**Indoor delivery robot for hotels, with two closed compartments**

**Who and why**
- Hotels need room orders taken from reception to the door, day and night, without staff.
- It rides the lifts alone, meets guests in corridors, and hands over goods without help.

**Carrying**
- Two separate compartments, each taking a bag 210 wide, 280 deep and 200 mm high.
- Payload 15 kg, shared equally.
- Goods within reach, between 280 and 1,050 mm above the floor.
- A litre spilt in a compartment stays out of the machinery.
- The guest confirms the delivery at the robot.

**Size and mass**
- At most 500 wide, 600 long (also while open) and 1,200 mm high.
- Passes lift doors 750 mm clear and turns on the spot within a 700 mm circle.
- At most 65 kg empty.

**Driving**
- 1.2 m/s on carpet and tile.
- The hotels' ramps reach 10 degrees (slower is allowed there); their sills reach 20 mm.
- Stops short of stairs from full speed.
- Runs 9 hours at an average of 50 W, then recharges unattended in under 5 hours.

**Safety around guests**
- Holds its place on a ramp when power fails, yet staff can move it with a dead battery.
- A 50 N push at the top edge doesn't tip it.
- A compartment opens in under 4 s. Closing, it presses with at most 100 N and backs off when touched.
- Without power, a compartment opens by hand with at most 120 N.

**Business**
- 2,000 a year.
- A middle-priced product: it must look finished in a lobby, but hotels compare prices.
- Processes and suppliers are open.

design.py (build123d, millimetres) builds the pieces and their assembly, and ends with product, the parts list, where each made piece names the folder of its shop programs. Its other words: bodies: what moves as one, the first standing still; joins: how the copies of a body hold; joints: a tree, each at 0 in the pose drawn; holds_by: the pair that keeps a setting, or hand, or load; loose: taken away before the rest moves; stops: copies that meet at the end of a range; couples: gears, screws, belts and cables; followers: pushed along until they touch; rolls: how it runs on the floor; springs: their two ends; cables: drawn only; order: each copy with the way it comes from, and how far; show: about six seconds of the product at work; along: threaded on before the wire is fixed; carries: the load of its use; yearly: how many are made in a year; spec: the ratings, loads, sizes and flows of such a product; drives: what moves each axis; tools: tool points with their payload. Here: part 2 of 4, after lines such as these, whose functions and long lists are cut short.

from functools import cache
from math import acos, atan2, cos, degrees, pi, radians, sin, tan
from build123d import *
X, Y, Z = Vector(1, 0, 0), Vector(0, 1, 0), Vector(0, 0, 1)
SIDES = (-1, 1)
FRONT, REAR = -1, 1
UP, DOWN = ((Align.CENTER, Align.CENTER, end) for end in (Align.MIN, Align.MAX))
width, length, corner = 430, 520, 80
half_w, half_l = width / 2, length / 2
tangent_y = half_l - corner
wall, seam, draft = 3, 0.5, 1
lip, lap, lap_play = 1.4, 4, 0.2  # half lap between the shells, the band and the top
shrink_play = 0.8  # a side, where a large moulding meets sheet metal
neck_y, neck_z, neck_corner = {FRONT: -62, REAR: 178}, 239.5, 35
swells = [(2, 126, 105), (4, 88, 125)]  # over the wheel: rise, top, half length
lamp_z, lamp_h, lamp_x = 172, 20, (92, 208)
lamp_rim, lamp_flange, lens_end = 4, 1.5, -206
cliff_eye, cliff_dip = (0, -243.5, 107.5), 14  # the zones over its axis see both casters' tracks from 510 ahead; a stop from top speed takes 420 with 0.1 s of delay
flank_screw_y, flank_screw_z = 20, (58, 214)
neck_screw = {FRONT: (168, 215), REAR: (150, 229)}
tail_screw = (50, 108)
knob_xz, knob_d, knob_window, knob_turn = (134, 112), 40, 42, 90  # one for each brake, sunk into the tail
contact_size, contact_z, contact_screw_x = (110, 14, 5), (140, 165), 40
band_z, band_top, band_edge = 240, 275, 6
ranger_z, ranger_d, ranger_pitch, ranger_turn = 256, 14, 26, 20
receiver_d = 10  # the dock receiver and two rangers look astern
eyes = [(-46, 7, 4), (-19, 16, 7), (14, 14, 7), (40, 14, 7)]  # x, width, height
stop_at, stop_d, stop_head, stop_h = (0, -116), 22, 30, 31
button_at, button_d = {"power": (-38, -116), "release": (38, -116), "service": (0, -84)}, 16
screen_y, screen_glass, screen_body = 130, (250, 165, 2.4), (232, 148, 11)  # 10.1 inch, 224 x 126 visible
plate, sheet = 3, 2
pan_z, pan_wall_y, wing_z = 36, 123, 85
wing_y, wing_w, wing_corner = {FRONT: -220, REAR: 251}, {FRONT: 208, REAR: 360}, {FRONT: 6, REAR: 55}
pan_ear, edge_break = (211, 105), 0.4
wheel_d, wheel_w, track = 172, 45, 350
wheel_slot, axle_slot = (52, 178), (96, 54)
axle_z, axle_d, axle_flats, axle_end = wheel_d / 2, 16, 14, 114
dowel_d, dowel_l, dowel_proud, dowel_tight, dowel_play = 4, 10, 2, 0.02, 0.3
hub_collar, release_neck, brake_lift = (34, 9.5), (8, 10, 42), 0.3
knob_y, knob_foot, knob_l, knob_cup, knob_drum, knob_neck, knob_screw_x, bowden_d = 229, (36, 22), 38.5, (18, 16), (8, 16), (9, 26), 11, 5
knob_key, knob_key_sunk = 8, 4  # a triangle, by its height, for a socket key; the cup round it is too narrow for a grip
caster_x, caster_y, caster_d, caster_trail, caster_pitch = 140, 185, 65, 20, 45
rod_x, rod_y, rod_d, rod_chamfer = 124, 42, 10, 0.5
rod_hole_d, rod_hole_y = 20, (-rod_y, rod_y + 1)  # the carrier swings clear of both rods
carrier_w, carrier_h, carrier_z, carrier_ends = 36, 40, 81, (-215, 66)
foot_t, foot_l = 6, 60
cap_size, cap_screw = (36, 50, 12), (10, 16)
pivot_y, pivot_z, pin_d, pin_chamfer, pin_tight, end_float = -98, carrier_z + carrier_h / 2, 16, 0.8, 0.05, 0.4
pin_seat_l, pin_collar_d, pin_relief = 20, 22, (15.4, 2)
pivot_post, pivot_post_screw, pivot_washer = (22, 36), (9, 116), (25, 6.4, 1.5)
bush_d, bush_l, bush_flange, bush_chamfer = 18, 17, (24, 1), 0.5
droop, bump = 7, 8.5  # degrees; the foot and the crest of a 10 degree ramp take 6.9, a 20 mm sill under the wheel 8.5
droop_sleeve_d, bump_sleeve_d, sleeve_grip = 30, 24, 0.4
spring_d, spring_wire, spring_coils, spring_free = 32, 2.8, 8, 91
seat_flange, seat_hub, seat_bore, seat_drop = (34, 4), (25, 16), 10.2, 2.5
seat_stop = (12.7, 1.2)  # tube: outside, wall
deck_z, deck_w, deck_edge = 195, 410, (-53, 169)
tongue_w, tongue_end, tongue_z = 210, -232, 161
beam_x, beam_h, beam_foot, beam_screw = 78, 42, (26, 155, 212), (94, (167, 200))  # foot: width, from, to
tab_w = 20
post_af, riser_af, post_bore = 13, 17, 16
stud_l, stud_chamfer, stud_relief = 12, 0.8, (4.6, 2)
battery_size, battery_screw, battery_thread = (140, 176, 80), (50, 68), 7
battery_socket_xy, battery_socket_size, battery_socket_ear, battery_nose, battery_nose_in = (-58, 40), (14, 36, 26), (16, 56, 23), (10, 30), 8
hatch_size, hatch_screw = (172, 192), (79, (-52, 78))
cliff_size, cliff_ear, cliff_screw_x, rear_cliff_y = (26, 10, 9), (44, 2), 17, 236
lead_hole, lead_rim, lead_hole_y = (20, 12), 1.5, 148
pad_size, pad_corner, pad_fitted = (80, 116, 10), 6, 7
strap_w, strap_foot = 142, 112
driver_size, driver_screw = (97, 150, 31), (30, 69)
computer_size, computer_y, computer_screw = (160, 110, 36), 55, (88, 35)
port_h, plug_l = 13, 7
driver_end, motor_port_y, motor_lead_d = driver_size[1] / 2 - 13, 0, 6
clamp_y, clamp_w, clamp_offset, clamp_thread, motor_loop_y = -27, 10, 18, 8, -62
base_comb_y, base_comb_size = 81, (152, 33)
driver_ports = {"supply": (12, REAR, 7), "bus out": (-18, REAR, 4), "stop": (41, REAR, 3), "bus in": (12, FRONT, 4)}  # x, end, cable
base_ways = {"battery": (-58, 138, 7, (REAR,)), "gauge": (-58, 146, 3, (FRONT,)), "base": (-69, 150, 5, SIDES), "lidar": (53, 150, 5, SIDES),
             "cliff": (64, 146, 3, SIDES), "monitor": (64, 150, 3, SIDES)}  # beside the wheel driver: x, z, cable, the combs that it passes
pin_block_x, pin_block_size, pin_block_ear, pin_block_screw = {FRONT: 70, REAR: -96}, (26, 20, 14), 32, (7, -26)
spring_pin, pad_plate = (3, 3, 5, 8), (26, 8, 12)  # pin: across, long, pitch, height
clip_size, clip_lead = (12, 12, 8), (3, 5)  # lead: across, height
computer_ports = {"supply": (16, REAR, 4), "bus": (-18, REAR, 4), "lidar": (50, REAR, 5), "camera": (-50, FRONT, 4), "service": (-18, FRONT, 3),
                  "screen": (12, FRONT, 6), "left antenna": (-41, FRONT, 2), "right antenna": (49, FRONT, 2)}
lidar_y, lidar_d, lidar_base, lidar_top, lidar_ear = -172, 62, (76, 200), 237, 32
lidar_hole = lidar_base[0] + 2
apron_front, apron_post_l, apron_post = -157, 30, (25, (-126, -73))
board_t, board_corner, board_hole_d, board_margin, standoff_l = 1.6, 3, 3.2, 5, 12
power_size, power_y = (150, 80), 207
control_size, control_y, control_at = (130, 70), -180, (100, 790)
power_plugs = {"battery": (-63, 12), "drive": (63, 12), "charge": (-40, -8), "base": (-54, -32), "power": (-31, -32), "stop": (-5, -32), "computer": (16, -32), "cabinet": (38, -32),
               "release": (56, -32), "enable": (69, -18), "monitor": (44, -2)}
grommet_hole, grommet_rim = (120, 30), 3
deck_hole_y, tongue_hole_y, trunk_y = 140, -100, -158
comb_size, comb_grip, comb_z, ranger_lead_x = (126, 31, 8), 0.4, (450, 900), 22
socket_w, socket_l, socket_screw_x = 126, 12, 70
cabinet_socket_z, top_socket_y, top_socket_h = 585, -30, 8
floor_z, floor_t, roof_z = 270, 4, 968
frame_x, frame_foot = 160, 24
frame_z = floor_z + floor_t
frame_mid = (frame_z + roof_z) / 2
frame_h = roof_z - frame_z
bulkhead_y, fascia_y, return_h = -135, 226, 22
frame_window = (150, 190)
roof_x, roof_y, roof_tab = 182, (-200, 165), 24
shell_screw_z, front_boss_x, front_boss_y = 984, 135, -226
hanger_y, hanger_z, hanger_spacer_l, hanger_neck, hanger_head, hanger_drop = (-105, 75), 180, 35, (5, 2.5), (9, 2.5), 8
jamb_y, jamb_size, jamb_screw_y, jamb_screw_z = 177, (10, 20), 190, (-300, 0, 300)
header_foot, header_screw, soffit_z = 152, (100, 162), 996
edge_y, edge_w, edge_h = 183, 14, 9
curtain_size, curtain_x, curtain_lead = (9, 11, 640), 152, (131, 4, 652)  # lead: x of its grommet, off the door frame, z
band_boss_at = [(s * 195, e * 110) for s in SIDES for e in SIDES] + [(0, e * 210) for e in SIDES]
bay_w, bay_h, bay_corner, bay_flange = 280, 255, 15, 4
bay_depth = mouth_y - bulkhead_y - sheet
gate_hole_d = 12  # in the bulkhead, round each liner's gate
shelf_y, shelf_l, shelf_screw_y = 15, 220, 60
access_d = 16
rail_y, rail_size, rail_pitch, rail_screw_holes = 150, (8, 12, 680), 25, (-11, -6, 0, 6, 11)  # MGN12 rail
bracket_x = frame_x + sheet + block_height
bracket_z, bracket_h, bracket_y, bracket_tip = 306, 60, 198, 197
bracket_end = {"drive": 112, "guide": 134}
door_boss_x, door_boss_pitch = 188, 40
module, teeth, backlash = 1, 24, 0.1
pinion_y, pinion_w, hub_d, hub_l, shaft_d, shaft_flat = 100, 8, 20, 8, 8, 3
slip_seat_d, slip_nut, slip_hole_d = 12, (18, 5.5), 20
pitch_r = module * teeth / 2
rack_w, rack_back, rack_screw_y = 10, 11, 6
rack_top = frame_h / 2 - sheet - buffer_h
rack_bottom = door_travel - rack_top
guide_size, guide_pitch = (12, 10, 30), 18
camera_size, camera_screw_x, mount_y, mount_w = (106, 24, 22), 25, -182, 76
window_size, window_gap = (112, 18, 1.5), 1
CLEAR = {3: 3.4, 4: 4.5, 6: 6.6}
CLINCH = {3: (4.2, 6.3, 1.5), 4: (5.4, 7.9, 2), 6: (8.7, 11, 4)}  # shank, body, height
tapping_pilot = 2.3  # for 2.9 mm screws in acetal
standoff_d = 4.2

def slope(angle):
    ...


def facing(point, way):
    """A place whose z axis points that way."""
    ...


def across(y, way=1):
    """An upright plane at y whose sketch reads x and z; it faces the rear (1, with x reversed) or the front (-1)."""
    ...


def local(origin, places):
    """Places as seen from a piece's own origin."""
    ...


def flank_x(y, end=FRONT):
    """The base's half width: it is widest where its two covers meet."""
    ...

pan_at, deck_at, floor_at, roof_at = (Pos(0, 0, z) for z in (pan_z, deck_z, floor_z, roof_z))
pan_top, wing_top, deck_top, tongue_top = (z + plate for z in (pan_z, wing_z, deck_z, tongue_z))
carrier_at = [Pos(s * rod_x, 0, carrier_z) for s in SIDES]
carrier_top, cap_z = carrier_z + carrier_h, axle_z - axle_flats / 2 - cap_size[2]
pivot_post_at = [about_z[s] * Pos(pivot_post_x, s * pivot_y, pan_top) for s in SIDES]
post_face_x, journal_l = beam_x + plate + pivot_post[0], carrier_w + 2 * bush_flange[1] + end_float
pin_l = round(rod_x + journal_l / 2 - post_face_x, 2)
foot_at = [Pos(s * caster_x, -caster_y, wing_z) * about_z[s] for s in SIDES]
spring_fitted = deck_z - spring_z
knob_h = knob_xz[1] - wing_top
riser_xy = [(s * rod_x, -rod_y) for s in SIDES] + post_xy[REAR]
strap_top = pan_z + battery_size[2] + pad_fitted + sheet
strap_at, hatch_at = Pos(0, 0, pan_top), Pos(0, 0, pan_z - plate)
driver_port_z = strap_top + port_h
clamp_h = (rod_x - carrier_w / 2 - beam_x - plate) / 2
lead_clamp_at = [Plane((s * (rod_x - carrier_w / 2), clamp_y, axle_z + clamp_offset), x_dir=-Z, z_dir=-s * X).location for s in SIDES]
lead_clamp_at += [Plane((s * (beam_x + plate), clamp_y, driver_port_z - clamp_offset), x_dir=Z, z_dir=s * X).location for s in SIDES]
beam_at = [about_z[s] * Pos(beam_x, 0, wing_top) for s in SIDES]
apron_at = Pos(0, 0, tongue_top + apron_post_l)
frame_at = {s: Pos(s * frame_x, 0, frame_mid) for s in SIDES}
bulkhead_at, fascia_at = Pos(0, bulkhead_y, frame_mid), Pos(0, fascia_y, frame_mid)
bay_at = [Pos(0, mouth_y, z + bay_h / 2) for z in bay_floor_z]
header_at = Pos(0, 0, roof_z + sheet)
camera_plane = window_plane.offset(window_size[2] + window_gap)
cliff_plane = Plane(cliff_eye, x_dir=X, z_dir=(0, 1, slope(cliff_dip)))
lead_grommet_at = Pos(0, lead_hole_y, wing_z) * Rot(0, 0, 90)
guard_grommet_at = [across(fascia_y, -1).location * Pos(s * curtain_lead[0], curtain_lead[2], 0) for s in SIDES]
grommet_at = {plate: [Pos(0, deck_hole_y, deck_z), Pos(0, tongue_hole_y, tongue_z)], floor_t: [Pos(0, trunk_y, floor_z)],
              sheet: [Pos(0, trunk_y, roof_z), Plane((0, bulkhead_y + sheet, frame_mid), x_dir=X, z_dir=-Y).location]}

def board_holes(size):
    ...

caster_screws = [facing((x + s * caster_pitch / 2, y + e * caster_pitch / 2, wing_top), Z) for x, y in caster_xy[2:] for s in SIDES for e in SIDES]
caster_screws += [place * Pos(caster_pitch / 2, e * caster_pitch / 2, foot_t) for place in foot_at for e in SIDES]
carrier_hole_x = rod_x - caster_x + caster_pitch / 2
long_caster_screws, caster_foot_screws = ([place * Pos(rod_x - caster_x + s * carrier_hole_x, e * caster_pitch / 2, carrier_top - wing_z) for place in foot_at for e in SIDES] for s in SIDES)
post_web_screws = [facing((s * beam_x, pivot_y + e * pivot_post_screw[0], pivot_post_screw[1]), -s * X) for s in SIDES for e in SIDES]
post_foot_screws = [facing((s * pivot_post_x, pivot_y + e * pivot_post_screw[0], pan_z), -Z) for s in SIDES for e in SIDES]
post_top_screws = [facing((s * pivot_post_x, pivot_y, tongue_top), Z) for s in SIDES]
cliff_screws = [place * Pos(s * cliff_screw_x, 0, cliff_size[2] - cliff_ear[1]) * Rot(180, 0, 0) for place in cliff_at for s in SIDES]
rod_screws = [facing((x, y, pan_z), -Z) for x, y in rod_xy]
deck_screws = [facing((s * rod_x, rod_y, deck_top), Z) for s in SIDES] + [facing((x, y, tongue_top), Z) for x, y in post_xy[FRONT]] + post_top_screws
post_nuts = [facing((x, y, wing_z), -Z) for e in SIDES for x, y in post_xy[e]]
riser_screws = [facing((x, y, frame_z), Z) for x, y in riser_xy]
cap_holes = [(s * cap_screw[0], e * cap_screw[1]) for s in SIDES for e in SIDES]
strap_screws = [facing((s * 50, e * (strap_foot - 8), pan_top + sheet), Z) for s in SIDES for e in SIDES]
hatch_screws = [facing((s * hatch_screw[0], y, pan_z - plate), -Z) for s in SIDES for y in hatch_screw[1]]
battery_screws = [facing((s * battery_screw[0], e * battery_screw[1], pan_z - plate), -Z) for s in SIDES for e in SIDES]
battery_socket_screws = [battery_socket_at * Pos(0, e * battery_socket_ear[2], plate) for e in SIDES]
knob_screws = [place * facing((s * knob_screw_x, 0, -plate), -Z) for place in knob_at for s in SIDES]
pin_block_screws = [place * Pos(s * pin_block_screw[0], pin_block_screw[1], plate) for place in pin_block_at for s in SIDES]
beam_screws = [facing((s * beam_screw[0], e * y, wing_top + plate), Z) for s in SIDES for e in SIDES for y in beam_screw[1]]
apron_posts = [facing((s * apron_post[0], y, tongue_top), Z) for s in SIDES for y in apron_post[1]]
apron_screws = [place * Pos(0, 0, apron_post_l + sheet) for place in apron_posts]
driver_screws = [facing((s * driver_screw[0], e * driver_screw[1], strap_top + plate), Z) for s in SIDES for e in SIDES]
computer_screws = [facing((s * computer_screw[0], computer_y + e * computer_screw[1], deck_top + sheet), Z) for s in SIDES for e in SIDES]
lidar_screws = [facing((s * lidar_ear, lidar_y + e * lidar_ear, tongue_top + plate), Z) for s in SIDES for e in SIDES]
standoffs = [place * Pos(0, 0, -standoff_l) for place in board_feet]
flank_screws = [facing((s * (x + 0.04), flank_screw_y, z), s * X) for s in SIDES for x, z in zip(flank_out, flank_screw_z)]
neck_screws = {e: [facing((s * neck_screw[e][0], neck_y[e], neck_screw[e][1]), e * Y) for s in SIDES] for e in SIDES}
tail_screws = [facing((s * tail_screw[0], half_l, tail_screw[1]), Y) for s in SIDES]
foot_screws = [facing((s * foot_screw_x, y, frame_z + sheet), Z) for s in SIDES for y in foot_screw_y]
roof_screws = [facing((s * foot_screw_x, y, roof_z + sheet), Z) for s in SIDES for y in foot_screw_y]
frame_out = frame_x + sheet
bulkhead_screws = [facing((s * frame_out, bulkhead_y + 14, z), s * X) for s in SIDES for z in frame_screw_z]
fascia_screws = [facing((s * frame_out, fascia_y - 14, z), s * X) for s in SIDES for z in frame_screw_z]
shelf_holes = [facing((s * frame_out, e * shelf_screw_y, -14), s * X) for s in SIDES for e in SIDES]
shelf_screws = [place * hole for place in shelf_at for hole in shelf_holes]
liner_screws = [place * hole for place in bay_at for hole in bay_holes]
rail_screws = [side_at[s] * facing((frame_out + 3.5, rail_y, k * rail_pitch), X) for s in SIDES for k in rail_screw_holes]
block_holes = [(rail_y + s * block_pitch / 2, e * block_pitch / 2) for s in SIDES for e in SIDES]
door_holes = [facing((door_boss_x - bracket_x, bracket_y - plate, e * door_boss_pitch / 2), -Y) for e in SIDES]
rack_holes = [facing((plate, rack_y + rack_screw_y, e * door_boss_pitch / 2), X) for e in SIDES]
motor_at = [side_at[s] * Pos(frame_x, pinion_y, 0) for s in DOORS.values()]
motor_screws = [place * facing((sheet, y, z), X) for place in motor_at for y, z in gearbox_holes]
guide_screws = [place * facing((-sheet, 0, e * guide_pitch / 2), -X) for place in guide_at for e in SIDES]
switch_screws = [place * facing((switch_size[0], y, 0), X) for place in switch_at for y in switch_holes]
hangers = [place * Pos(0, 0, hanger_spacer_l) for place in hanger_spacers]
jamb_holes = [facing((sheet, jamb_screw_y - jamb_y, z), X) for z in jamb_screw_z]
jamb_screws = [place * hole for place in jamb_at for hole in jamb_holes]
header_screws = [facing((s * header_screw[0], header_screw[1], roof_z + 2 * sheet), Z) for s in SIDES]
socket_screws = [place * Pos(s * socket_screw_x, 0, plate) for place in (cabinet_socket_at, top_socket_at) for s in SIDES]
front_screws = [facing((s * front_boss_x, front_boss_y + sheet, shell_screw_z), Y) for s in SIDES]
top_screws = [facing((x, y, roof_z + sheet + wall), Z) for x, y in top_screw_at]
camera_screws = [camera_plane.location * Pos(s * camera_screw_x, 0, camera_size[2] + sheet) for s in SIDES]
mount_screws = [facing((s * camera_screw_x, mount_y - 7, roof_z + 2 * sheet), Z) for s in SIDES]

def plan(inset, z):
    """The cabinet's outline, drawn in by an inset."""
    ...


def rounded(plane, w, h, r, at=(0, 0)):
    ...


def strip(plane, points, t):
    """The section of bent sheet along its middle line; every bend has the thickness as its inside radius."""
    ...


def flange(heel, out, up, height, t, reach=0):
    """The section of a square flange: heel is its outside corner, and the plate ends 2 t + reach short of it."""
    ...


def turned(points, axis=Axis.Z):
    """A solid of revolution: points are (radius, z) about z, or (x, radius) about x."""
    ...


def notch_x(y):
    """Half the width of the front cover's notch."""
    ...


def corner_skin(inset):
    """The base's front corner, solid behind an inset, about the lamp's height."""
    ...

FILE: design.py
# ---- Chassis
@cache
def bent_pan():
    """A low floor, cranked up at the rear over the casters and at the front between the carriers; the battery and both wheels come out through it."""
    rise, middle = wing_z - pan_z + plate / 2, pan_wall_y - plate / 2
    tab = cliff_plane.offset(cliff_size[2] + plate / 2).origin - Z * pan_z
    with BuildPart() as pan:
        for e in SIDES:
            extrude(strip(Plane.YZ, [(0, plate / 2), (e * middle, plate / 2), (e * middle, rise), (wing_y[e], rise)], plate), amount=wing_w[e] / 2, both=True)
            fillet(pan.edges().filter_by(Axis.Z).group_by(Axis.Y)[0 if e == FRONT else -1], wing_corner[e])
        knee = tab.Y + (tab.Z - rise) * slope(cliff_dip)
        extrude(strip(Plane.YZ, [(wing_y[FRONT] + 1, rise), (knee, rise), (tab.Y - 8 * slope(cliff_dip), tab.Z + 8)], plate), amount=cliff_ear[0] / 2 + 2, both=True)
        extrude(rounded(Plane.XY, 2 * pan_ear[0], 2 * pan_ear[1], 8), amount=plate)
        extrude(rounded(Plane.XY, battery_size[0] + 2, battery_size[1] + 2, 8), amount=plate, mode=Mode.SUBTRACT)
        with BuildSketch(pan_at.inverse() * lead_grommet_at):
            SlotOverall(*lead_hole)
        extrude(amount=plate, mode=Mode.SUBTRACT)
        for s in SIDES:
            extrude(rounded(Plane.XY, *wheel_slot, 6, (s * track / 2, 0)), amount=plate, mode=Mode.SUBTRACT)
            extrude(rounded(Plane.XY, *axle_slot, 6, (s * (track - wheel_slot[0]) / 2, 0)), amount=plate, mode=Mode.SUBTRACT)
            heel = flank_x(flank_screw_y - tab_w / 2) + swells[-1][0] - wall
            extrude(flange((s * heel, flank_screw_y, 0), s * X, Z, flank_screw_z[0] - pan_z + 10, plate, heel - 2 * plate - pan_ear[0]), amount=tab_w / 2, both=True)
            extrude(flange((s * tail_screw[0], half_l - wall, wing_z - pan_z), Y, Z, tail_screw[1] - wing_z + 10, plate), amount=tab_w / 2, both=True)
        with Locations(*local(pan_at, caster_screws[:8] + rod_screws + post_foot_screws)):
            Hole(CLEAR[6] / 2, 2 * plate)
        with Locations(*local(pan_at, knob_screws)):
            Hole(CLEAR[4] / 2, 2 * plate)
        with Locations(*local(pan_at, cliff_screws + pin_block_screws[2:])):
            Hole(CLINCH[3][0] / 2, 7)
        with Locations(*local(pan_at, post_nuts + beam_screws)):
            Hole(CLINCH[6][0] / 2, 2 * plate)
        with Locations(*local(pan_at, strap_screws + hatch_screws + flank_screws[::2] + tail_screws)):
            Hole(CLINCH[4][0] / 2, 7)
        with Locations(*local(pan_at, standoffs[:8])):
            Hole(standoff_d / 2, 2 * plate)
    return pan.part


def open_edges(pan):
    """The cut edges under the pan that a hand meets below the skirt: round both ears, and round the wheels' and the battery's openings."""
    underside = pan.faces().sort_by(Axis.Z)[0]
    ears = [edge for edge in underside.outer_wire().edges() if all(abs(at) < limit + 0.1 for at, limit in zip(edge.center(), pan_ear))]
    return ears + [edge for wire in underside.inner_wires() if len(wire.edges()) > 1 for edge in wire.edges()]


def make_chassis_pan():
    with BuildPart() as pan:
        add(bent_pan())
        chamfer(open_edges(pan), edge_break)
    return pan.part


def make_chassis_beam():
    """It bridges the pan from end to end; a pivot post lies against its web, which sets the wheel parallel."""
    foot_w, near, far = beam_foot
    with BuildPart() as beam:
        extrude(rounded(Plane.YZ, 2 * far + 12, beam_h - 2 * plate, 3, (0, beam_h / 2 + plate)), amount=plate)
        for e in SIDES:
            extrude(flange((0, e * (near + far) / 2, 0), -Z, X, foot_w, plate), amount=(far - near) / 2, both=True)
        with Locations(*local(beam_at[1], beam_screws[4:]), *local(beam_at[0], post_web_screws[:2]), *local(beam_at[1], post_web_screws[2:])):
            Hole(CLEAR[6] / 2, plate)
        with Locations(*local(beam_at[0], lead_clamp_at[2:3]), *local(beam_at[1], lead_clamp_at[3:])):
            Hole(CLINCH[4][0] / 2, plate)
    return beam.part


def make_battery_hatch():
    """The battery is screwed to it, and they go in and out as one."""
    with BuildPart() as hatch:
        extrude(rounded(Plane.XY, *hatch_size, 8), amount=plate)
        with Locations(*local(hatch_at, hatch_screws + battery_screws)):
            Hole(CLEAR[4] / 2, plate)
    return hatch.part


def make_lidar_apron():
    """It stays on the deck, and closes the front cover's opening behind the lidar."""
    back, top = neck_y[FRONT] + sheet / 2, neck_z - 1.5 - apron_at.position.Z
    bend = back - 2 * sheet
    edge = [(notch_x(min(y, bend)) - shrink_play, y) for y in (apron_front, bend, back + sheet)]
    with BuildPart() as apron:
        extrude(strip(Plane.YZ, [(apron_front, sheet / 2), (back, sheet / 2), (back, top)], sheet), amount=lidar_hole, both=True)
        with BuildSketch():
            Polygon(*edge, *[(-x, y) for x, y in edge[::-1]], align=None)
        extrude(amount=top, mode=Mode.INTERSECT)
        with Locations((0, lidar_y, sheet)):
            Hole(lidar_hole / 2, sheet)
        with Locations(*local(apron_at, apron_screws)):
            Hole(CLEAR[3] / 2, sheet)
    return apron.part


def make_deck():
    """It ties the rods and posts together; a lower tongue carries the lidar, and six tabs take the covers."""
    drop, front = tongue_z - deck_z + plate / 2, neck_y[FRONT] + wall
    with BuildPart() as deck:
        extrude(rounded(Plane.XY, deck_w, deck_edge[1] - deck_edge[0], 20, (0, sum(deck_edge) / 2)), amount=plate)
        extrude(strip(Plane.YZ, [(tongue_end, drop), (front + plate / 2, drop), (front + plate / 2, plate / 2), (0, plate / 2)], plate), amount=tongue_w / 2, both=True)
        fillet(deck.edges().filter_by(Axis.Z).group_by(Axis.Y)[0], 20)
        for s in SIDES:
            heel = flank_x(flank_screw_y - tab_w / 2) - wall
            extrude(flange((s * heel, flank_screw_y, 0), s * X, Z, flank_screw_z[1] - deck_z + 8, plate, heel - 2 * plate - deck_w / 2), amount=tab_w / 2, both=True)
            for e in SIDES:
                extrude(flange((s * neck_screw[e][0], neck_y[e] - e * wall, 0), e * Y, Z, neck_screw[e][1] - deck_z + 7, plate), amount=tab_w / 2, both=True)
        for place in local(deck_at, grommet_at[plate]):
            with BuildSketch(place):
                SlotOverall(*grommet_hole)
            extrude(amount=plate, mode=Mode.SUBTRACT)
        with Locations(*local(deck_at, deck_screws), *riser_xy):
            Hole(CLEAR[6] / 2, 2 * plate)
        with Locations(*local(deck_at, computer_screws + flank_screws[1::2] + neck_screws[FRONT] + neck_screws[REAR])):
            Hole(CLINCH[4][0] / 2, 7)
        with Locations(*local(deck_at, lidar_screws + apron_posts + pin_block_screws[:2])):
            Hole(CLINCH[3][0] / 2, 7)
    return deck.part


def post(height, af=post_af):
    """A hexagon post: an M6 stud below, an M6 hole above."""
    relief_d, relief_l = stud_relief
    with BuildPart() as pillar:
        with BuildSketch():
            RegularPolygon(af / 2, 6, major_radius=False)
        extrude(amount=height)
        with BuildSketch(Plane.XZ):
            Polygon((0, -stud_l), (3 - stud_chamfer, -stud_l), (3, stud_chamfer - stud_l), (3, -relief_l), (relief_d / 2, -relief_l), (relief_d / 2, 0), (0, 0), align=None)
        revolve(axis=Axis.Z)
        add(tapped_hole(6, post_bore).moved(Pos(0, 0, height)), mode=Mode.SUBTRACT)
    return pillar.part


def tapped_hole(d, depth):
    """A blind thread below z = 0, with the tap drill's hole three pitches deeper."""
    pitch = {4: 0.7, 6: 1}[d]
    core, bottom = (d - pitch) / 2, depth + 3 * pitch
    with BuildPart() as hole:
        with BuildSketch(Plane.XZ):
            Polygon((0, 0), (0, -bottom - core * slope(31)), (core, -bottom), (core, -depth), (d / 2, -depth), (d / 2, 0), align=None)
        revolve(axis=Axis.Z)
    return hole.part


def make_short_post():
    return post(tongue_z - wing_top)


def make_long_post():
    return post(deck_z - wing_top)


def make_riser():
    """Four of them carry the cabinet; the wider hexagon spreads its sway into the floor."""
    return post(floor_z - deck_top, riser_af)


def make_guide_rod():
    """It stands between pan and deck; the rear one guides the spring's seat and carries the stops."""
    with BuildPart() as rod:
        Cylinder(rod_d / 2, deck_z - pan_top, align=UP)
        chamfer(rod.edges().filter_by(GeomType.CIRCLE), rod_chamfer)
        with Locations(Pos(0, 0, deck_z - pan_top), Rot(180, 0, 0)):
            add(tapped_hole(6, post_bore), mode=Mode.SUBTRACT)
    return rod.part


pivot_post_h = tongue_z - pan_top
pivot_post_holes = [place * Pos(0, 0, -plate) for place in local(pivot_post_at[1], post_web_screws[2:] + post_foot_screws[2:] + post_top_screws[1:])]


def make_pivot_post():
    """It is screwed to the pan, the beam and the deck's tongue, and the pivot pin is pressed into it."""
    with BuildPart() as pillar:
        Box(*pivot_post, pivot_post_h, align=UP)
        with Locations(facing((pivot_post[0] / 2, 0, pivot_z - pan_top), X)):
            CounterSinkHole((pin_d - pin_tight) / 2, pin_d / 2 + bush_chamfer, pivot_post[0], 90)
        with Locations(*pivot_post_holes):
            add(tapped_hole(6, post_bore), mode=Mode.SUBTRACT)
    return pillar.part


def make_pivot_pin():
    """It is pressed in up to its collar. The journal's length alone sets the rocker's end float, 0.3 to 0.9 with the bushes' tolerance."""
    with BuildPart() as pin:
        with Locations((0, 0, -pin_seat_l)):
            Cylinder(pin_d / 2, pin_seat_l + pin_l, align=UP)  # 16 h6
        chamfer(pin.edges().filter_by(GeomType.CIRCLE), pin_chamfer)
        with Locations((0, 0, -pin_relief[1])):
            add(tube(pin_collar_d, pin_relief[0], pin_l - journal_l + 2 * pin_relief[1]), mode=Mode.SUBTRACT)
        Cylinder(pin_collar_d / 2, pin_l - journal_l, align=UP)
        with Locations((0, 0, pin_l)):
            add(tapped_hole(6, post_bore), mode=Mode.SUBTRACT)
    return pin.part


axle_seat = (axle_d + 0.1, axle_z + axle_flats / 2 - carrier_z)
foot_step = (-caster_y + foot_l / 2 + 1, wing_z + foot_t - carrier_z)
carrier_foot_holes = [(s * carrier_hole_x, e * caster_pitch / 2 - caster_y) for s in SIDES for e in SIDES]
dowel_seat = (dowel_d - dowel_tight, dowel_l - dowel_proud)
dowel_pilot = (dowel_d - 0.2, dowel_seat[1] + 1)


def make_wheel_carrier():
    """A rocker with a front caster at one end and a drive wheel at the other, faced on both sides. The axle's flats stand 2 proud of the seat, so that the cap
    squeezes them; the hub's collar lies on its side, and a dowel in the seat keeps it there."""
    with BuildPart() as carrier:
        with Locations((0, sum(carrier_ends) / 2, 0)):
            Box(carrier_w, carrier_ends[1] - carrier_ends[0], carrier_h, align=UP)
        Box(carrier_w, *axle_seat, align=UP, mode=Mode.SUBTRACT)
        with Locations((0, foot_step[0], 0)):
            Box(carrier_w, 2 * foot_l, foot_step[1], align=(Align.CENTER, Align.MAX, Align.MIN), mode=Mode.SUBTRACT)
        with Locations(facing((0, pivot_y, pivot_z - carrier_z), X)):
            Hole(bush_d / 2, carrier_w)  # 18 H7
        chamfer(carrier.edges().filter_by(GeomType.CIRCLE), bush_chamfer)
        with Locations(*[(0, y, carrier_h) for y in rod_hole_y]):
            Hole(rod_hole_d / 2, carrier_h)
        with Locations(*[(x, y, carrier_h) for x, y in carrier_foot_holes]):
            Hole(CLEAR[6] / 2, carrier_h)
        with Locations(*[facing((x, y, 0), -Z) for x, y in cap_holes]):
            add(tapped_hole(6, post_bore), mode=Mode.SUBTRACT)
        with Locations(*local(carrier_at[0], lead_clamp_at[:1]), *local(carrier_at[1], lead_clamp_at[1:2])):
            add(tapped_hole(4, clamp_thread), mode=Mode.SUBTRACT)
        with Locations(facing((0, 0, axle_seat[1]), -Z)):
            for d, depth in (dowel_seat, dowel_pilot):
                Hole(d / 2, depth)
    return carrier.part


def make_caster_foot():
    """It widens the carrier's front end for the caster's four screws."""
    inner = rod_x - carrier_w / 2 - caster_x
    with BuildPart() as foot:
        extrude(rounded(Plane.XY, foot_l / 2 + 2 - inner, foot_l, 4, ((foot_l / 2 + 2 + inner) / 2, 0)), amount=foot_t)
        with GridLocations(caster_pitch, caster_pitch, 2, 2):
            Hole(CLEAR[6] / 2, foot_t)
        with Locations(*local(foot_at[1], caster_foot_screws[2:])):
            Hole(6 / 2, carrier_h)
    return foot.part


def make_clamp_cap():
    with BuildPart() as cap:
        Box(*cap_size, align=UP)
        with Locations(*cap_holes):
            Hole(CLEAR[6] / 2, cap_size[2])
    return cap.part


def tube(outside, bore, height):
    with BuildPart() as piece:
        with BuildSketch():
            Circle(outside / 2)
            Circle(bore / 2, mode=Mode.SUBTRACT)
        extrude(amount=height)
    return piece.part


def carrier_face(y, turn, way):
    """How high the carrier's top (1) or underside (-1) passes over y when it is turned."""
    return pivot_z + (y - pivot_y) * slope(turn) + way * carrier_h / 2 / cos(radians(turn))


seat_stop_l = carrier_top - seat_drop - pan_top
seat_rise = round(carrier_face(rod_y + seat_flange[0] / 2, bump, 1) - carrier_top, 1)
droop_sleeve_l = round(carrier_face(rod_y + droop_sleeve_d / 2, -droop, -1) - pan_top, 1)
bump_sleeve_l = round(deck_z - carrier_top - seat_rise - seat_hub[1], 1)
droop_sleeve_bore, bump_sleeve_bore = seat_stop[0] - sleeve_grip, rod_d - sleeve_grip


def make_droop_sleeve():
    return tube(droop_sleeve_d, droop_sleeve_bore, droop_sleeve_l)


def make_bump_sleeve():
    return tube(bump_sleeve_d, bump_sleeve_bore, bump_sleeve_l)


def make_suspension_spring():
    """3.1 N/mm, 66 N as fitted. With the rockers the tyres bear 300 N empty and 330 N loaded, and more while they pull."""
    return tube(spring_d, spring_d - 2 * spring_wire, spring_fitted)


def make_spring_seat():
    """It slides on the rod and presses on the rocker's tail. When the body has nodded by a degree it lands on its stop, and the spring no longer lifts
    the tail: the whole weight then holds the body back, against 60 N at the top edge or 4 m/s2, which is more than brakes and tyres give."""
    with BuildPart() as seat:
        for d, h in (seat_flange, seat_hub):
            Cylinder(d / 2, h, align=UP)
        Hole(seat_bore / 2, seat_hub[1])
    return seat.part


def make_seat_stop():
    """It stands on the pan round the rear rod, and reaches up through the rocker."""
    return tube(seat_stop[0], seat_stop[0] - 2 * seat_stop[1], seat_stop_l)


def make_battery_strap():
    """A bridge over the battery that carries its socket and the wheel driver; a tab on each side keeps the battery in."""
    top, leg = strap_top - pan_top, battery_size[1] / 2 + 1 + sheet / 2
    with BuildPart() as strap:
        extrude(strip(Plane.YZ, [(-strap_foot, sheet / 2), (-leg, sheet / 2), (-leg, top - sheet / 2), (leg, top - sheet / 2), (leg, sheet / 2), (strap_foot, sheet / 2)], sheet),
                amount=strap_w / 2 - sheet, both=True)
        for s in SIDES:
            extrude(flange((s * (strap_w / 2 + sheet), 0, top), s * X, -Z, 28, sheet), amount=40, both=True)
        with Locations(*local(strap_at, strap_screws)):
            Hole(CLEAR[4] / 2, 2 * sheet)
        with Locations(*local(strap_at, driver_screws)):
            Hole(CLINCH[4][0] / 2, 6)
        with Locations(*local(strap_at, battery_socket_screws)):
            Hole(CLINCH[3][0] / 2, 6)
        extrude(rounded(Plane.XY.offset(top), *[size + 1 for size in battery_nose], 2.5, battery_socket_xy), amount=-sheet, mode=Mode.SUBTRACT)
    return strap.part


def base_comb_slots(end):
    """For each x, the lowest lead there: its height over the strap, and its diameter."""
    ways = [(x, driver_port_z, d) for x, at, d in driver_ports.values() if at == end] + [(x, z, d) for x, z, d, ends in base_ways.values() if end in ends]
    return {x: (z - strap_top, d) for x, z, d in sorted(ways, reverse=True)}


def base_comb(end):
    """It stands across one end of the strap, and its slots grip every lead that passes."""
    with BuildPart() as comb:
        with BuildSketch():
            Rectangle(*base_comb_size, align=(Align.CENTER, Align.MIN))
            for x, (height, d) in base_comb_slots(end).items():
                with Locations((x, height - d / 2)):
                    Rectangle(d - comb_grip, base_comb_size[1], align=(Align.CENTER, Align.MIN), mode=Mode.SUBTRACT)
        extrude(amount=comb_size[2])
    return comb.part


def make_front_comb():
    return base_comb(FRONT)


def make_rear_comb():
    return base_comb(REAR)


def make_battery_pad():
    """The hatch presses the battery into it by three tenths."""
    with BuildPart() as pad:
        extrude(rounded(Plane.XY, *pad_size[:2], pad_corner), amount=pad_size[2])
    return pad.part


def make_charging_contact():
    with BuildPart() as contact:
        with BuildSketch():
            SlotOverall(*contact_size[:2])
            with GridLocations(2 * contact_screw_x, 0, 2, 1):
                Circle(4 / 2, mode=Mode.SUBTRACT)
        extrude(amount=contact_size[2])
    return contact.part


def board(size):
    with BuildPart() as bare:
        with BuildSketch():
            RectangleRounded(*size, board_corner)
            with Locations(*board_holes(size)):
                Circle(board_hole_d / 2, mode=Mode.SUBTRACT)
        extrude(amount=board_t)
    return bare.part


def make_power_board():
    return board(power_size)


def make_control_board():
    return board(control_size)


# ---- Cabinet frame
def make_cabinet_floor():
    """Its rim backs the shells' tongues in the band; slots take up the band's shrinkage."""
    with BuildPart() as floor:
        extrude(plan(wall + lap_play + shrink_play, 0), amount=floor_t)
        with BuildSketch(floor_at.inverse() * grommet_at[floor_t][0]):
            SlotOverall(*grommet_hole)
        extrude(amount=floor_t, mode=Mode.SUBTRACT)
        with BuildSketch():
            for x, y in band_boss_at:
                with Locations((x, y)):
                    SlotOverall(CLEAR[4] + 2 * shrink_play, CLEAR[4], degrees(atan2(y, x)))
        extrude(amount=floor_t, mode=Mode.SUBTRACT)
        for places, d in ((riser_screws, CLEAR[6]), (foot_screws, CLINCH[4][0])):
            with Locations(*local(floor_at, places)):
                Hole(d / 2, 2 * floor_t)
    return floor.part


def frame_side(s):
    """An upright with a foot at each end; it carries a rail, a door drive with its end switches, and a side shell."""
    def own(places):
        return [place for place in local(frame_at[s], places) if abs(place.position.X) < 2 * frame_foot]

    with BuildPart() as side:
        extrude(rounded(Plane.YZ, fascia_y - sheet - bulkhead_y, frame_h - 4 * sheet, 3, ((fascia_y - sheet + bulkhead_y) / 2, 0)), amount=s * sheet)
        for e in SIDES:
            extrude(flange((0, (rail_y + 15 + bulkhead_y + 15) / 2, e * frame_h / 2), e * Z, s * X, frame_foot + sheet, sheet), amount=(rail_y - bulkhead_y) / 2, both=True)
            extrude(rounded(Plane.YZ, *frame_window, 20, (-15, e * 185)), amount=sheet, both=True, mode=Mode.SUBTRACT)
        with BuildSketch(Plane.YZ):
            with Locations(*[(place.position.Y, place.position.Z) for place in own(hangers)]):
                with Locations((0, hanger_drop / 2 + 0.3)):
                    SlotCenterToCenter(hanger_drop, hanger_neck[0] + 0.6, 90)
                with Locations((0, hanger_drop)):
                    Circle(hanger_head[0] / 2 + 1)
        extrude(amount=sheet, both=True, mode=Mode.SUBTRACT)
        for places, d in ((foot_screws + bulkhead_screws + fascia_screws + shelf_screws + motor_screws, CLEAR[4]), (roof_screws, CLINCH[4][0]),
                          (rail_screws + switch_screws + jamb_screws, CLINCH[3][0]), (guide_screws, 3.6), ([place * Rot(0, 90, 0) for place in motor_at], slip_hole_d)):
            with Locations(*own(places)):
                Hole(d / 2, 10)
    return side.part


def make_left_frame_side():
    return frame_side(-1)


def make_right_frame_side():
    return frame_side(1)


def cross_panel(way):
    """A panel between the frame's sides, its returns pointing that way along y."""
    with BuildPart() as panel:
        extrude(rounded(across(0, way), 2 * (frame_x - 2 * sheet), frame_h - 2 * sheet, 2), amount=sheet)
        for s in SIDES:
            extrude(flange((s * frame_x, 0, 0), s * X, way * Y, return_h, sheet), amount=frame_h / 2 - 15, both=True)
    return panel.part

def make_bulkhead():
    with BuildPart() as panel:
        add(cross_panel(1))
        with BuildSketch(across(0)):
            SlotOverall(*grommet_hole)
        extrude(amount=sheet, mode=Mode.SUBTRACT)
        for places, d in ((bulkhead_screws + liner_screws, CLINCH[4][0]), (standoffs[8:], standoff_d), (socket_screws[:2], CLINCH[3][0]),
                          ([place * facing((0, -bay_depth, 0), Y) for place in bay_at], gate_hole_d)):
            with Locations(*local(bulkhead_at, places)):
                Hole(d / 2, 6)
    return panel.part


trunk_leads = {name: (x, d) for name, (x, end, d) in computer_ports.items() if end == FRONT} | {"rangers": (ranger_lead_x, 3)}
trunk_leads |= {name: (power_plugs[name][0], d) for name, d in (("power", 4), ("stop", 4), ("cabinet", 6), ("release", 3))}


def make_cable_comb():
    """The cables that rise through the cabinet are pushed into its slots, which carry their weight."""
    w, reach, t = comb_size
    with BuildPart() as comb:
        with BuildSketch():
            with Locations((0, -reach / 2)):
                RectangleRounded(w, reach, 2)
            for x, d in trunk_leads.values():
                with Locations((x, trunk_y - bulkhead_y + d / 2)):
                    Rectangle(d - comb_grip, reach, align=(Align.CENTER, Align.MAX), mode=Mode.SUBTRACT)
        extrude(amount=t)
    return comb.part


def make_door_frame():
    with BuildPart() as panel:
        add(cross_panel(-1))
        for place in bay_at:
            extrude(rounded(across(0, -1), bay_w + 2 * (wall + shrink_play), bay_h + 2 * (wall + shrink_play), bay_corner + wall, (0, place.position.Z - frame_mid)), amount=sheet, mode=Mode.SUBTRACT)
        with Locations(*local(fascia_at, fascia_screws)):
            Hole(CLINCH[4][0] / 2, 5)
        with BuildSketch(*local(fascia_at, guard_grommet_at)):
            SlotOverall(*lead_hole)
        extrude(amount=sheet, mode=Mode.SUBTRACT)
    return panel.part


def make_door_jamb():
    """With the side shell's return it leaves the door's bracket a slot of 7.5, too narrow for a finger."""
    w, l = jamb_size
    with BuildPart() as jamb:
        with BuildSketch():
            Polygon((0, 0), (w, 0), (w, sheet), (sheet, sheet), (sheet, l), (0, l), align=None)
        extrude(amount=frame_h / 2 - seam, both=True)
        with Locations(*jamb_holes):
            Hole(CLEAR[3] / 2, sheet)
    return jamb.part


def make_door_header():
    """It closes the doorway between the roof and the top, and carries the upper safety edge."""
    web, rise = jamb_y + sheet / 2, soffit_z - header_at.position.Z
    with BuildPart() as header:
        extrude(plan(lip + shrink_play, rise), amount=sheet)
        split(bisect_by=across(edge_y))
        extrude(strip(Plane.YZ, [(header_foot, sheet / 2), (web, sheet / 2), (web, rise + sheet / 2), (edge_y + 1, rise + sheet / 2)], sheet), amount=frame_out + jamb_size[0], both=True)
        with Locations(*local(header_at, header_screws)):
            Hole(CLEAR[4] / 2, sheet)
    return header.part


def make_shelf():
    """A shallow box, open below, that a liner lies on; a driver reaches the cabinet's front screws through it."""
    with BuildPart() as shelf:
        extrude(rounded(Plane.XY, 2 * frame_x - 4 * sheet, shelf_l - 4 * sheet, 2), amount=-sheet)
        for s in SIDES:
            extrude(flange((s * frame_x, 0, 0), s * X, -Z, return_h, sheet), amount=shelf_l / 2 - 10, both=True)
            extrude(flange((0, s * shelf_l / 2, 0), s * Y, -Z, return_h, sheet), amount=frame_x - 10, both=True)
        with Locations(*shelf_holes):
            Hole(CLINCH[4][0] / 2, 5)
        with Locations(*[(x, y - shelf_y) for x, y in riser_xy[:2]]):
            Hole(access_d / 2, sheet)
    return shelf.part


def make_roof():
    with BuildPart() as roof:
        extrude(rounded(Plane.XY, 2 * roof_x, roof_y[1] - roof_y[0], 30, (0, sum(roof_y) / 2)), amount=sheet)
        extrude(rounded(Plane.XY, 2 * (frame_out + 3), fascia_y, 3, (0, fascia_y / 2)), amount=sheet)
        for s in SIDES:
            extrude(flange((s * front_boss_x, front_boss_y, 0), -Y, Z, roof_tab, sheet, roof_y[0] - front_boss_y - 2 * sheet), amount=tab_w / 2, both=True)
        with BuildSketch(roof_at.inverse() * grommet_at[sheet][0]):
            SlotOverall(*grommet_hole)
        extrude(amount=sheet, mode=Mode.SUBTRACT)
        for places, d in ((roof_screws + front_screws, CLEAR[4]), (top_screws + mount_screws + header_screws, CLINCH[4][0]), (socket_screws[2:], CLINCH[3][0])):
            with Locations(*local(roof_at, places)):
                Hole(d / 2, 6)
    return roof.part


mount_at = Pos(0, mount_y, roof_z + sheet)


def make_camera_bracket():
    back = camera_plane.offset(camera_size[2] + sheet / 2).origin - mount_at.position
    with BuildPart() as bracket:
        extrude(strip(Plane.YZ, [(back.Y - 7, back.Z + 7), (back.Y + back.Z - sheet / 2, sheet / 2), (0, sheet / 2)], sheet), amount=mount_w / 2, both=True)
        for places, d in ((camera_screws, CLEAR[3]), (mount_screws, CLEAR[4])):
            with Locations(*local(mount_at, places)):
                Hole(d / 2, 2 * sheet)
    return bracket.part


def make_camera_window():
    with BuildPart() as window:
        extrude(rounded(Plane.XY, *window_size[:2], 3), amount=window_size[2])
    return window.part


# ---- Door drives
def door_bracket(kind):
    """It joins a door to a guide block; the longer kind carries the rack too."""
    with BuildPart() as bracket:
        extrude(strip(Plane.XY, [(plate / 2, bracket_end[kind]), (plate / 2, bracket_y - plate / 2), (bracket_tip - bracket_x, bracket_y - plate / 2)], plate), amount=bracket_h / 2, both=True)
        fillet(bracket.edges().filter_by(Axis.X).group_by(Axis.Y)[0] + bracket.edges().filter_by(Axis.Y).group_by(Axis.X)[-1], 3)
        with Locations(*[facing((plate, y, z), X) for y, z in block_holes]):
            Hole(CLEAR[3] / 2, 2 * sheet)
        with Locations(*door_holes, *(rack_holes if kind == "drive" else [])):
            Hole(CLEAR[4] / 2, 2 * sheet)
    return bracket.part


def make_drive_bracket():
    return door_bracket("drive")


def make_guide_bracket():
    return door_bracket("guide")


pressure_angle = 20
rack_gaps = range(int(rack_bottom / (pi * module)) + 1, int(rack_top / (pi * module)))


def make_door_rack():
    """Module 1; its origin lies on the pitch line, in the gap that meets the pinion with the door shut."""
    half = (pi * module / 2 + backlash) / 2
    root, tip = half - 1.25 * module * slope(pressure_angle), half + module * slope(pressure_angle)
    gaps = [(y, k * pi * module + z) for k in rack_gaps for y, z in ((-module, -tip), (1.25 * module, -root), (1.25 * module, root), (-module, tip))]
    with BuildPart() as rack:
        with BuildSketch(Plane.YZ):
            Polygon((-module, rack_top), *gaps[::-1], (-module, rack_bottom), (rack_back, rack_bottom), (rack_back, rack_top), align=None)
        extrude(amount=rack_w / 2, both=True)
        with Locations(*[facing((0, rack_screw_y, bracket_z + e * door_boss_pitch / 2), X) for e in SIDES]):
            Hole(4 / 2, rack_w)
    return rack.part


def make_door_pinion():
    """Module 1, 24 teeth, 20 degree involute. It is clamped between the linings of a slip hub, so that a door can be pushed by hand against its locked worm."""
    base_r, root_r, tip_r = pitch_r * cos(radians(pressure_angle)), pitch_r - 1.25 * module, pitch_r + module

    def flank(r, side):
        roll = acos(min(base_r / r, 1))
        angle = (pi * module / 2 - backlash) / (2 * pitch_r) + slope(pressure_angle) - radians(pressure_angle) - tan(roll) + roll
        return r * cos(angle), side * r * sin(angle)

    with BuildPart() as pinion:
        with BuildSketch():
            Circle(root_r)
            with PolarLocations(0, teeth):
                add(tooth_outline([[flank(r, side) for r in (root_r - 0.2, base_r, (base_r + pitch_r) / 2, pitch_r, pitch_r + module / 2, tip_r)] for side in SIDES], tip_r))
        extrude(amount=pinion_w)
        Hole(slip_seat_d / 2, pinion_w)  # 12 H7
    return pinion.part


def tooth_outline(flanks, tip_r):
    with BuildSketch() as tooth:
        with BuildLine():
            for points in flanks:
                Line(points[0], points[1])
                Spline(*points[1:])
            ThreePointArc(flanks[0][-1], (tip_r, 0), flanks[1][-1])
            Line(flanks[0][0], flanks[1][0])
        make_face()
    return tooth.sketch


def make_rack_guide():
    """It backs the rack opposite the pinion; the play of its screws' holes sets the mesh."""
    with BuildPart() as guide:
        Box(*guide_size, align=(Align.MIN, Align.CENTER, Align.CENTER))
        with Locations(*[facing((0, 0, e * guide_pitch / 2), X) for e in SIDES]):
            Hole(tapping_pilot / 2, guide_size[0])
    return guide.part


# ---- Bought units, to their catalogue sizes
def ring_x(x0, x1, inner, outer):
    return turned([(x0, inner), (x1, inner), (x1, outer), (x0, outer)], Axis.X)


hub_bearing_x = (-21, 8)  # two 6003, 17 x 35 x 10
release_x = rod_x + carrier_w / 2 + hub_collar[1] / 2


def make_hub_stator():
    """The hollow axle with its flats, and the wound stator; +x points outward. The collar sets the track, and holds the cam by which a cable lifts the brake."""
    end, shoulder = axle_end - track / 2, rod_x + carrier_w / 2 - track / 2
    collar_r, collar_end = hub_collar[0] / 2, shoulder + hub_collar[1]
    with BuildPart() as stator:
        add(turned([(end, 3.5), (-8, 3.5), (-8, 0), (18, 0), (18, 8.5), (8, 8.5), (8, 11), (2, 11), (2, 38), (11, 38), (11, 59), (-11, 59), (-11, 38), (-2, 38), (-2, 11),
                    (-11, 11), (-11, 8.5), (collar_end, 8.5), (collar_end, collar_r), (shoulder, collar_r), (shoulder, axle_d / 2), (end + 0.5, axle_d / 2), (end, axle_d / 2 - 0.5)], Axis.X))
        with Locations(*[(end, 0, e * (axle_flats / 2 + 2)) for e in SIDES]):
            Box(shoulder - end, axle_d, 4, align=(Align.MIN, Align.CENTER, Align.CENTER), mode=Mode.SUBTRACT)
        with Locations((release_x - track / 2, 0, collar_r / 2)):
            Box(*release_neck[:2], release_neck[2] - collar_r / 2, align=UP)
        with Locations((rod_x - track / 2, 0, axle_flats / 2)):
            Hole((dowel_d + dowel_play) / 2, dowel_proud + 0.5)
    return stator.part


def make_hub_rotor():
    """The drum with its magnet ring and both side covers."""
    w = wheel_w / 2
    return turned([(-w, 9), (-21, 9), (-21, 17.5), (-11.5, 17.5), (-11.5, 22), (-18, 26), (-18, 63), (-11, 63), (-11, 59.6), (11, 59.6), (11, 63), (18, 63), (18, 26), (8, 22), (8, 17.5),
                   (18, 17.5), (18, 15), (19, 15), (19, 0), (w, 0), (w, 26), (w - 1.5, 30), (w - 1.5, 66), (w, 68), (w, 73), (-w, 73), (-w, 68), (1.5 - w, 66), (1.5 - w, 30), (-w, 26)], Axis.X)


def make_hub_brake():
    """Its springs press the armature on the disc with 440 N, until the coil or the release cable draws it back."""
    return ring_x(-12.5 + brake_lift, -2, 25, 37)


def make_hub_armature():
    return ring_x(-15, -12.5, 25, 60)


def make_hub_brake_disc():
    """A lining of 52 mean radius, for 9 N m."""
    return ring_x(-18, -15, 44, 60)


def make_knob_housing():
    """A cup on a foot. The drum inside winds the brake's cable, and a detent keeps it at both ends of its quarter turn."""
    back, cup_d, cup_depth = -knob_foot[1] / 2, *knob_cup
    with BuildPart() as housing:
        Box(*knob_foot, knob_h, align=UP)
        with Locations(facing((0, back, knob_h), Y)):
            Cylinder(knob_d / 2, knob_l, align=UP)
        with Locations((0, 0, knob_h)):
            Cylinder(knob_neck[0] / 2, knob_neck[1], align=UP)
        with Locations(facing((0, back + knob_l, knob_h), Y)):
            CounterBoreHole(knob_drum[0] / 2 + 0.03, cup_d / 2, cup_depth, cup_depth + knob_drum[1])
        with Locations((0, 0, knob_h + knob_neck[1])):
            Hole(bowden_d / 2 + 0.1, knob_neck[1])
        with Locations(*[facing((s * knob_screw_x, 0, 0), -Z) for s in SIDES]):
            Hole(4 / 2, 7)
    return housing.part


def make_brake_knob():
    cup_d, cup_depth = knob_cup
    with BuildPart() as knob:
        with Locations(facing((0, knob_l - knob_foot[1] / 2 - cup_depth, knob_h), Y)):
            Cylinder(knob_drum[0] / 2, knob_drum[1], align=DOWN)
            Cylinder(cup_d / 2 - 0.5, 3, align=UP)
        with BuildSketch(across(knob_l - knob_foot[1] / 2 - cup_depth)):
            with Locations((0, knob_h)):
                RegularPolygon(knob_key / 1.5, 3)
        extrude(amount=cup_depth - knob_key_sunk)
    return knob.part


def make_tyre():
    with BuildPart() as tyre:
        add(ring_x(-wheel_w / 2, wheel_w / 2, 73, wheel_d / 2))
        fillet(tyre.edges().filter_by(GeomType.CIRCLE).sort_by(SortBy.RADIUS)[-2:], 8)
    return tyre.part


def make_hub_bearing_inner():
    return ring_x(0.3, 10, 8.5, 12.9)


def make_hub_bearing_outer():
    return ring_x(0, 10, 13, 17.5)


caster_plate_t = 6


def make_caster_plate():
    with BuildPart() as top:
        extrude(rounded(Plane.XY.offset(wing_z), 60, 60, 6), amount=-caster_plate_t)
        with Locations((0, 0, 74)):
            Cylinder(23, 5, align=UP)
        with Locations((0, 0, wing_z)):
            CounterBoreHole(6.05, 9.5, 3.1, 12)
            with GridLocations(caster_pitch, caster_pitch, 2, 2):
                Hole(6 / 2, caster_plate_t)
    return top.part


def make_caster_fork():
    with BuildPart() as fork:
        add(turned([(0, 67), (20, 67), (23, 70), (23, 74), (6, 74), (6, 82), (9, 82), (9, 84.5), (0, 84.5)]))
        with BuildSketch(Plane.YZ):
            Polygon((-16, 68), (caster_trail - 9, caster_d / 2 - 9), (caster_trail + 10, caster_d / 2 - 9), (caster_trail + 10, caster_d / 2 + 9), (17, 68), align=None)
            with Locations((caster_trail, caster_d / 2)):
                Circle(4.05, mode=Mode.SUBTRACT)
        extrude(amount=6.8, both=True)
    return fork.part


def make_caster_wheel():
    """Twin polyurethane wheels on one axle."""
    r = caster_d / 2
    half = [(7, 4), (7, r - 2), (9, r), (21, r), (24, r - 3), (24, r - 8), (22.5, r - 10), (22.5, 10), (24, 8), (24, 0)]
    return turned([(-x, y) for x, y in half[::-1]] + half, Axis.X)


def make_bush():
    bore, outside = pin_d / 2 + 0.03, bush_d / 2 + 0.02  # 0.04 tight in its H7 seat
    return turned([(bore, 1), (bore, 1 - bush_l), (outside - 0.4, 1 - bush_l), (outside, 1.4 - bush_l), (outside, 0), (bush_flange[0] / 2, 0), (bush_flange[0] / 2, 1)])


def plug(at, out, d):
    """A keyed plug in its socket, open for a cable of that diameter."""
    with BuildPart() as housing:
        with BuildSketch(Plane(at, x_dir=Z, z_dir=out)):
            RectangleRounded(d + 5, d + 3, 1)
            with Locations((d / 2 + 2.5, 0)):
                Rectangle(3, 2)
            Circle(d / 2 + 0.2, mode=Mode.SUBTRACT)
        extrude(amount=plug_l)
    return housing.part


def make_battery():
    """It has no leads: its contacts lie sunk in its top, and meet the socket on the strap as it is pushed home."""
    with BuildPart() as pack:
        extrude(rounded(Plane.XY, *battery_size[:2], 8), amount=battery_size[2])
        fillet(pack.faces().sort_by(Axis.Z)[-1].edges(), 3)
        extrude(rounded(Plane.XY.offset(battery_size[2]), *[size + 0.4 for size in battery_nose], 2.2, battery_socket_xy), amount=-battery_nose_in - 1, mode=Mode.SUBTRACT)
        chamfer(pack.faces().sort_by(Axis.Z)[-1].inner_wires()[0].edges(), 1)
        with Locations(*[place * Pos(0, 0, -plate) for place in local(pan_at, battery_screws)]):
            Hole(4 / 2, battery_thread)
    return pack.part


def make_battery_socket():
    """Its nose floats by 1 and finds the battery by its chamfer; the leads are crimped in."""
    with BuildPart() as drawer:
        extrude(rounded(Plane.XY, *battery_nose, 2), amount=-sheet - pad_fitted - battery_nose_in)
        chamfer(drawer.faces().sort_by(Axis.Z)[0].edges(), 1)
        extrude(rounded(Plane.XY, *battery_socket_ear[:2], 2), amount=plate)
        Box(*battery_socket_size, align=UP)
        with GridLocations(0, 2 * battery_socket_ear[2], 1, 2):
            Hole(CLEAR[3] / 2, plate)
    return drawer.part


def make_pin_block():
    """Four sprung pins, drawn as pressed in by half of their 3 of travel, meet a cover's pads as it slides home, so that no lead hangs between cover and chassis."""
    d, l, pitch, height = spring_pin
    with BuildPart() as pins:
        for size in (pin_block_size, (pin_block_size[0], pin_block_ear, plate)):
            Box(*size, align=(Align.CENTER, Align.MAX, Align.MIN))
        with Locations(*[facing(((k - 1.5) * pitch, 0, height), Y) for k in range(4)]):
            Cylinder(d / 2, l, align=UP)
        with Locations(*[(s * pin_block_screw[0], pin_block_screw[1]) for s in SIDES]):
            Hole(CLEAR[3] / 2, plate)
    return pins.part


def make_pad_block():
    with BuildPart() as pads:
        with Locations((0, spring_pin[1], spring_pin[3])):
            Box(*pad_plate, align=(Align.CENTER, Align.MIN, Align.CENTER))
    return pads.part


def make_lead_clamp():
    """A foot with its screw at the origin, and a cushioned loop that grips a motor's lead."""
    with BuildPart() as clamp:
        with BuildSketch(Plane.XZ):
            with Locations((-clamp_w / 2, 0)):
                Rectangle(clamp_offset + clamp_w / 2, sheet, align=(Align.MIN, Align.MIN))
            with Locations((clamp_offset, 0)):
                Rectangle(2 * sheet, clamp_h, align=(Align.CENTER, Align.MIN))
            with Locations((clamp_offset, clamp_h)):
                Circle(motor_lead_d / 2 + sheet)
                Circle(motor_lead_d / 2, mode=Mode.SUBTRACT)
        extrude(amount=clamp_w / 2, both=True)
        Hole(CLEAR[4] / 2, sheet)
    return clamp.part


def make_lead_clip():
    (w, l, h), (d, height) = clip_size, clip_lead
    with BuildPart() as clip:
        Box(w, l, sheet, align=UP)
        Box(w / 2, 2 * d, h, align=UP)
        with Locations(facing((0, 0, height), X)):
            Hole(d / 2, w)
    return clip.part


def socket_row(height, leads):
    """A row of through sockets with a keyed plug at each end; the leads run along y at that height."""
    with BuildPart() as row:
        extrude(rounded(Plane.XY, 2 * socket_screw_x + 12, socket_l, 2), amount=plate)
        Box(socket_w, socket_l, height + 8, align=UP)
        with GridLocations(2 * socket_screw_x, 0, 2, 1):
            Hole(CLEAR[3] / 2, plate)
        for x, d in leads:
            for e in SIDES:
                add(plug((x, e * socket_l / 2, height), e * Y, d))
    return row.part


def make_cabinet_socket():
    return socket_row(bulkhead_y - trunk_y, trunk_leads.values())


def make_top_socket():
    return socket_row(top_socket_h, [way for name, way in trunk_leads.items() if name not in ("camera", "rangers", "cabinet")])


def make_wheel_driver():
    with BuildPart() as driver:
        extrude(rounded(Plane.XY, *driver_size[:2], 3), amount=plate)
        Box(driver_size[0], 2 * driver_end, driver_size[2], align=UP)
        with Locations((0, 0, driver_size[2])):
            with GridLocations(10, 0, 8, 1):
                Box(5, driver_size[1], 10, mode=Mode.SUBTRACT)
        with GridLocations(2 * driver_screw[0], 2 * driver_screw[1], 2, 2):
            Hole(CLEAR[4] / 2, plate)
        for x, end, d in driver_ports.values():
            add(plug((x, end * driver_end, port_h), end * Y, d))
        for s in SIDES:
            add(plug((s * driver_size[0] / 2, motor_port_y, port_h), s * X, motor_lead_d))
    return driver.part


def make_computer():
    with BuildPart() as case:
        extrude(rounded(Plane.XY, 2 * computer_screw[0] + 14, computer_size[1] - 20, 4), amount=sheet)
        Box(*computer_size, align=UP)
        with Locations((0, 0, computer_size[2])):
            with GridLocations(10, 0, 15, 1):
                Box(6, computer_size[1], 12, mode=Mode.SUBTRACT)
        with GridLocations(2 * computer_screw[0], 2 * computer_screw[1], 2, 2):
            Hole(CLEAR[4] / 2, sheet)
        for x, end, d in computer_ports.values():
            add(plug((x, end * computer_size[1] / 2, port_h), end * Y, d))
    return case.part


def make_lidar_base():
    with BuildPart() as base:
        extrude(rounded(Plane.XY, 2 * lidar_ear + 10, 2 * lidar_ear + 10, 5), amount=plate)
        Cylinder(lidar_base[0] / 2, lidar_base[1] - tongue_top, align=UP)
        with Locations((0, 0, lidar_base[1] - tongue_top)):
            Hole(6.05, 12)
        with GridLocations(2 * lidar_ear, 2 * lidar_ear, 2, 2):
            Hole(CLEAR[3] / 2, plate)
    return base.part


def make_lidar_head():
    h = lidar_top - lidar_base[1]
    with BuildPart() as head:
        add(turned([(0, -12), (6, -12), (6, 0.6), (lidar_d / 2, 0.6), (lidar_d / 2 - 1, h - 2), (lidar_d / 2 - 3, h), (0, h)]))
        with Locations(*[facing((s * 8, -lidar_d / 2, 24), -Y) for s in SIDES]):
            Hole(5, 4)
    return head.part


def make_ranger():
    """Two ultrasonic heads on one housing, their faces on y = 0."""
    with BuildPart() as ranger:
        with BuildSketch(across(0)):
            with GridLocations(ranger_pitch, 0, 2, 1):
                Circle(ranger_d / 2)
        extrude(amount=6)
        extrude(rounded(across(6), 46, 18, 4), amount=12)
    return ranger.part


def block(size, radius=2):
    with BuildPart() as box:
        extrude(rounded(Plane.XY, size[0], size[1], radius), amount=size[2])
    return box.part


def make_cliff_sensor():
    """Its lens lies on z = 0 and looks toward -z."""
    with BuildPart() as sensor:
        add(block(cliff_size))
        extrude(rounded(Plane.XY.offset(cliff_size[2]), cliff_ear[0], cliff_size[1], 2), amount=-cliff_ear[1])
        Hole(2, 0.5)
        with GridLocations(2 * cliff_screw_x, 0, 2, 1):
            Hole(CLEAR[3] / 2, cliff_size[2])
    return sensor.part


def make_dock_receiver():
    with BuildPart() as receiver:
        with BuildSketch(across(0)):
            Circle(receiver_d / 2)
        extrude(amount=6)
        extrude(rounded(across(6), 34, 18, 4), amount=12)
    return receiver.part


def make_safety_edge():
    """A hollow rubber switch strip that follows the doors' outline and covers the moulding's lip; drawn solid"""
    step = band_top + lap_play - frame_z
    with BuildPart() as edge:
        extrude(plan(wall + 2 * lap_play + shrink_play, 0), amount=step)
        extrude(plan(seam, step), amount=edge_h - step)
        extrude(plan(edge_w, 0), amount=edge_h, mode=Mode.SUBTRACT)
        split(bisect_by=across(edge_y))
    return edge.part


def make_light_curtain():
    """Emitter or receiver: its beams cross both bays' mouths between the liners and the doors."""
    w, depth, h = curtain_size
    with BuildPart() as bar:
        Box(*curtain_size, align=(Align.CENTER, Align.MIN, Align.CENTER))
        with Locations((-w / 2, depth - 4, 0)):
            Box(1, 4, h - 10, mode=Mode.SUBTRACT)
    return bar.part


def make_shell_stud():
    (neck_d, neck_l), (head_d, head_l) = hanger_neck, hanger_head
    with BuildPart() as stud:
        add(turned([(0, -6), (1.6, -6), (2, -5.6), (2, 0), (neck_d / 2, 0), (neck_d / 2, neck_l), (head_d / 2, neck_l), (head_d / 2, neck_l + head_l - 1),
                    (head_d / 2 - 1, neck_l + head_l), (0, neck_l + head_l)]))
        with BuildSketch(Plane.XY.offset(neck_l + head_l)):
            RegularPolygon(1.25, 6, major_radius=False)
        extrude(amount=-2, mode=Mode.SUBTRACT)
    return stud.part


def make_speaker():
    return block((64, 36, 14), 8)


def make_antenna():
    return block((20, 80, 1))


def make_lamp_strip():
    with BuildPart() as leds:
        extrude(rounded(across(-tangent_y, -1), lamp_x[1] - lamp_x[0] - 20, 10, 1, (sum(lamp_x) / 2 - 4, 0)), amount=corner)
        add(corner_skin(wall + lamp_flange), mode=Mode.INTERSECT)
        add(corner_skin(wall + lamp_flange + 2), mode=Mode.SUBTRACT)
    return leds.part


def make_depth_camera():
    with BuildPart() as camera:
        add(block(camera_size, 5))
        for x, _, h in eyes:
            with Locations((x, 0, 0)):
                Hole(h / 2 - 0.5, 0.5)
        with Locations(*[(s * camera_screw_x, 0, camera_size[2]) for s in SIDES]):
            Hole(3 / 2, 6)
    return camera.part


def make_screen():
    with BuildPart() as screen:
        extrude(rounded(Plane.XY, *screen_glass[:2], 5), amount=-screen_glass[2])
        extrude(rounded(Plane.XY, *screen_body[:2], 3), amount=-screen_glass[2] - screen_body[2])
    return screen.part


def make_stop_button():
    """Its head stands 10 above the lid, and latches after 4."""
    r, head = stop_d / 2, stop_head / 2
    return turned([(0, -30), (r - 1, -30), (r - 1, -12), (r, -12), (r, 0), (r + 2.5, 0), (r + 2.5, 5), (7, 7),
                   (7, stop_h - 10), (head, stop_h - 10), (head, stop_h - 5), (head - 3, stop_h - 1.5), (0, stop_h)])


def make_push_button():
    r = button_d / 2
    return turned([(0, -24), (r - 1, -24), (r - 1, -12), (r, -12), (r, 0), (r + 1.5, 0), (r + 1.5, 1), (r - 1, 2), (r - 2, 2), (r - 2, 1.5), (0, 1.5)])


def make_release_button():
    """A key switch: its key turns against a spring, and comes out only at rest."""
    r = button_d / 2
    with BuildPart() as lock:
        add(turned([(0, -30), (r - 1, -30), (r - 1, -12), (r, -12), (r, 0), (r + 1.5, 0), (r + 1.5, 2), (r - 1, 8), (0, 8)]))
        with Locations((0, 0, 8)):
            Box(2.5, 9, 12, mode=Mode.SUBTRACT)  # keyway
    return lock.part
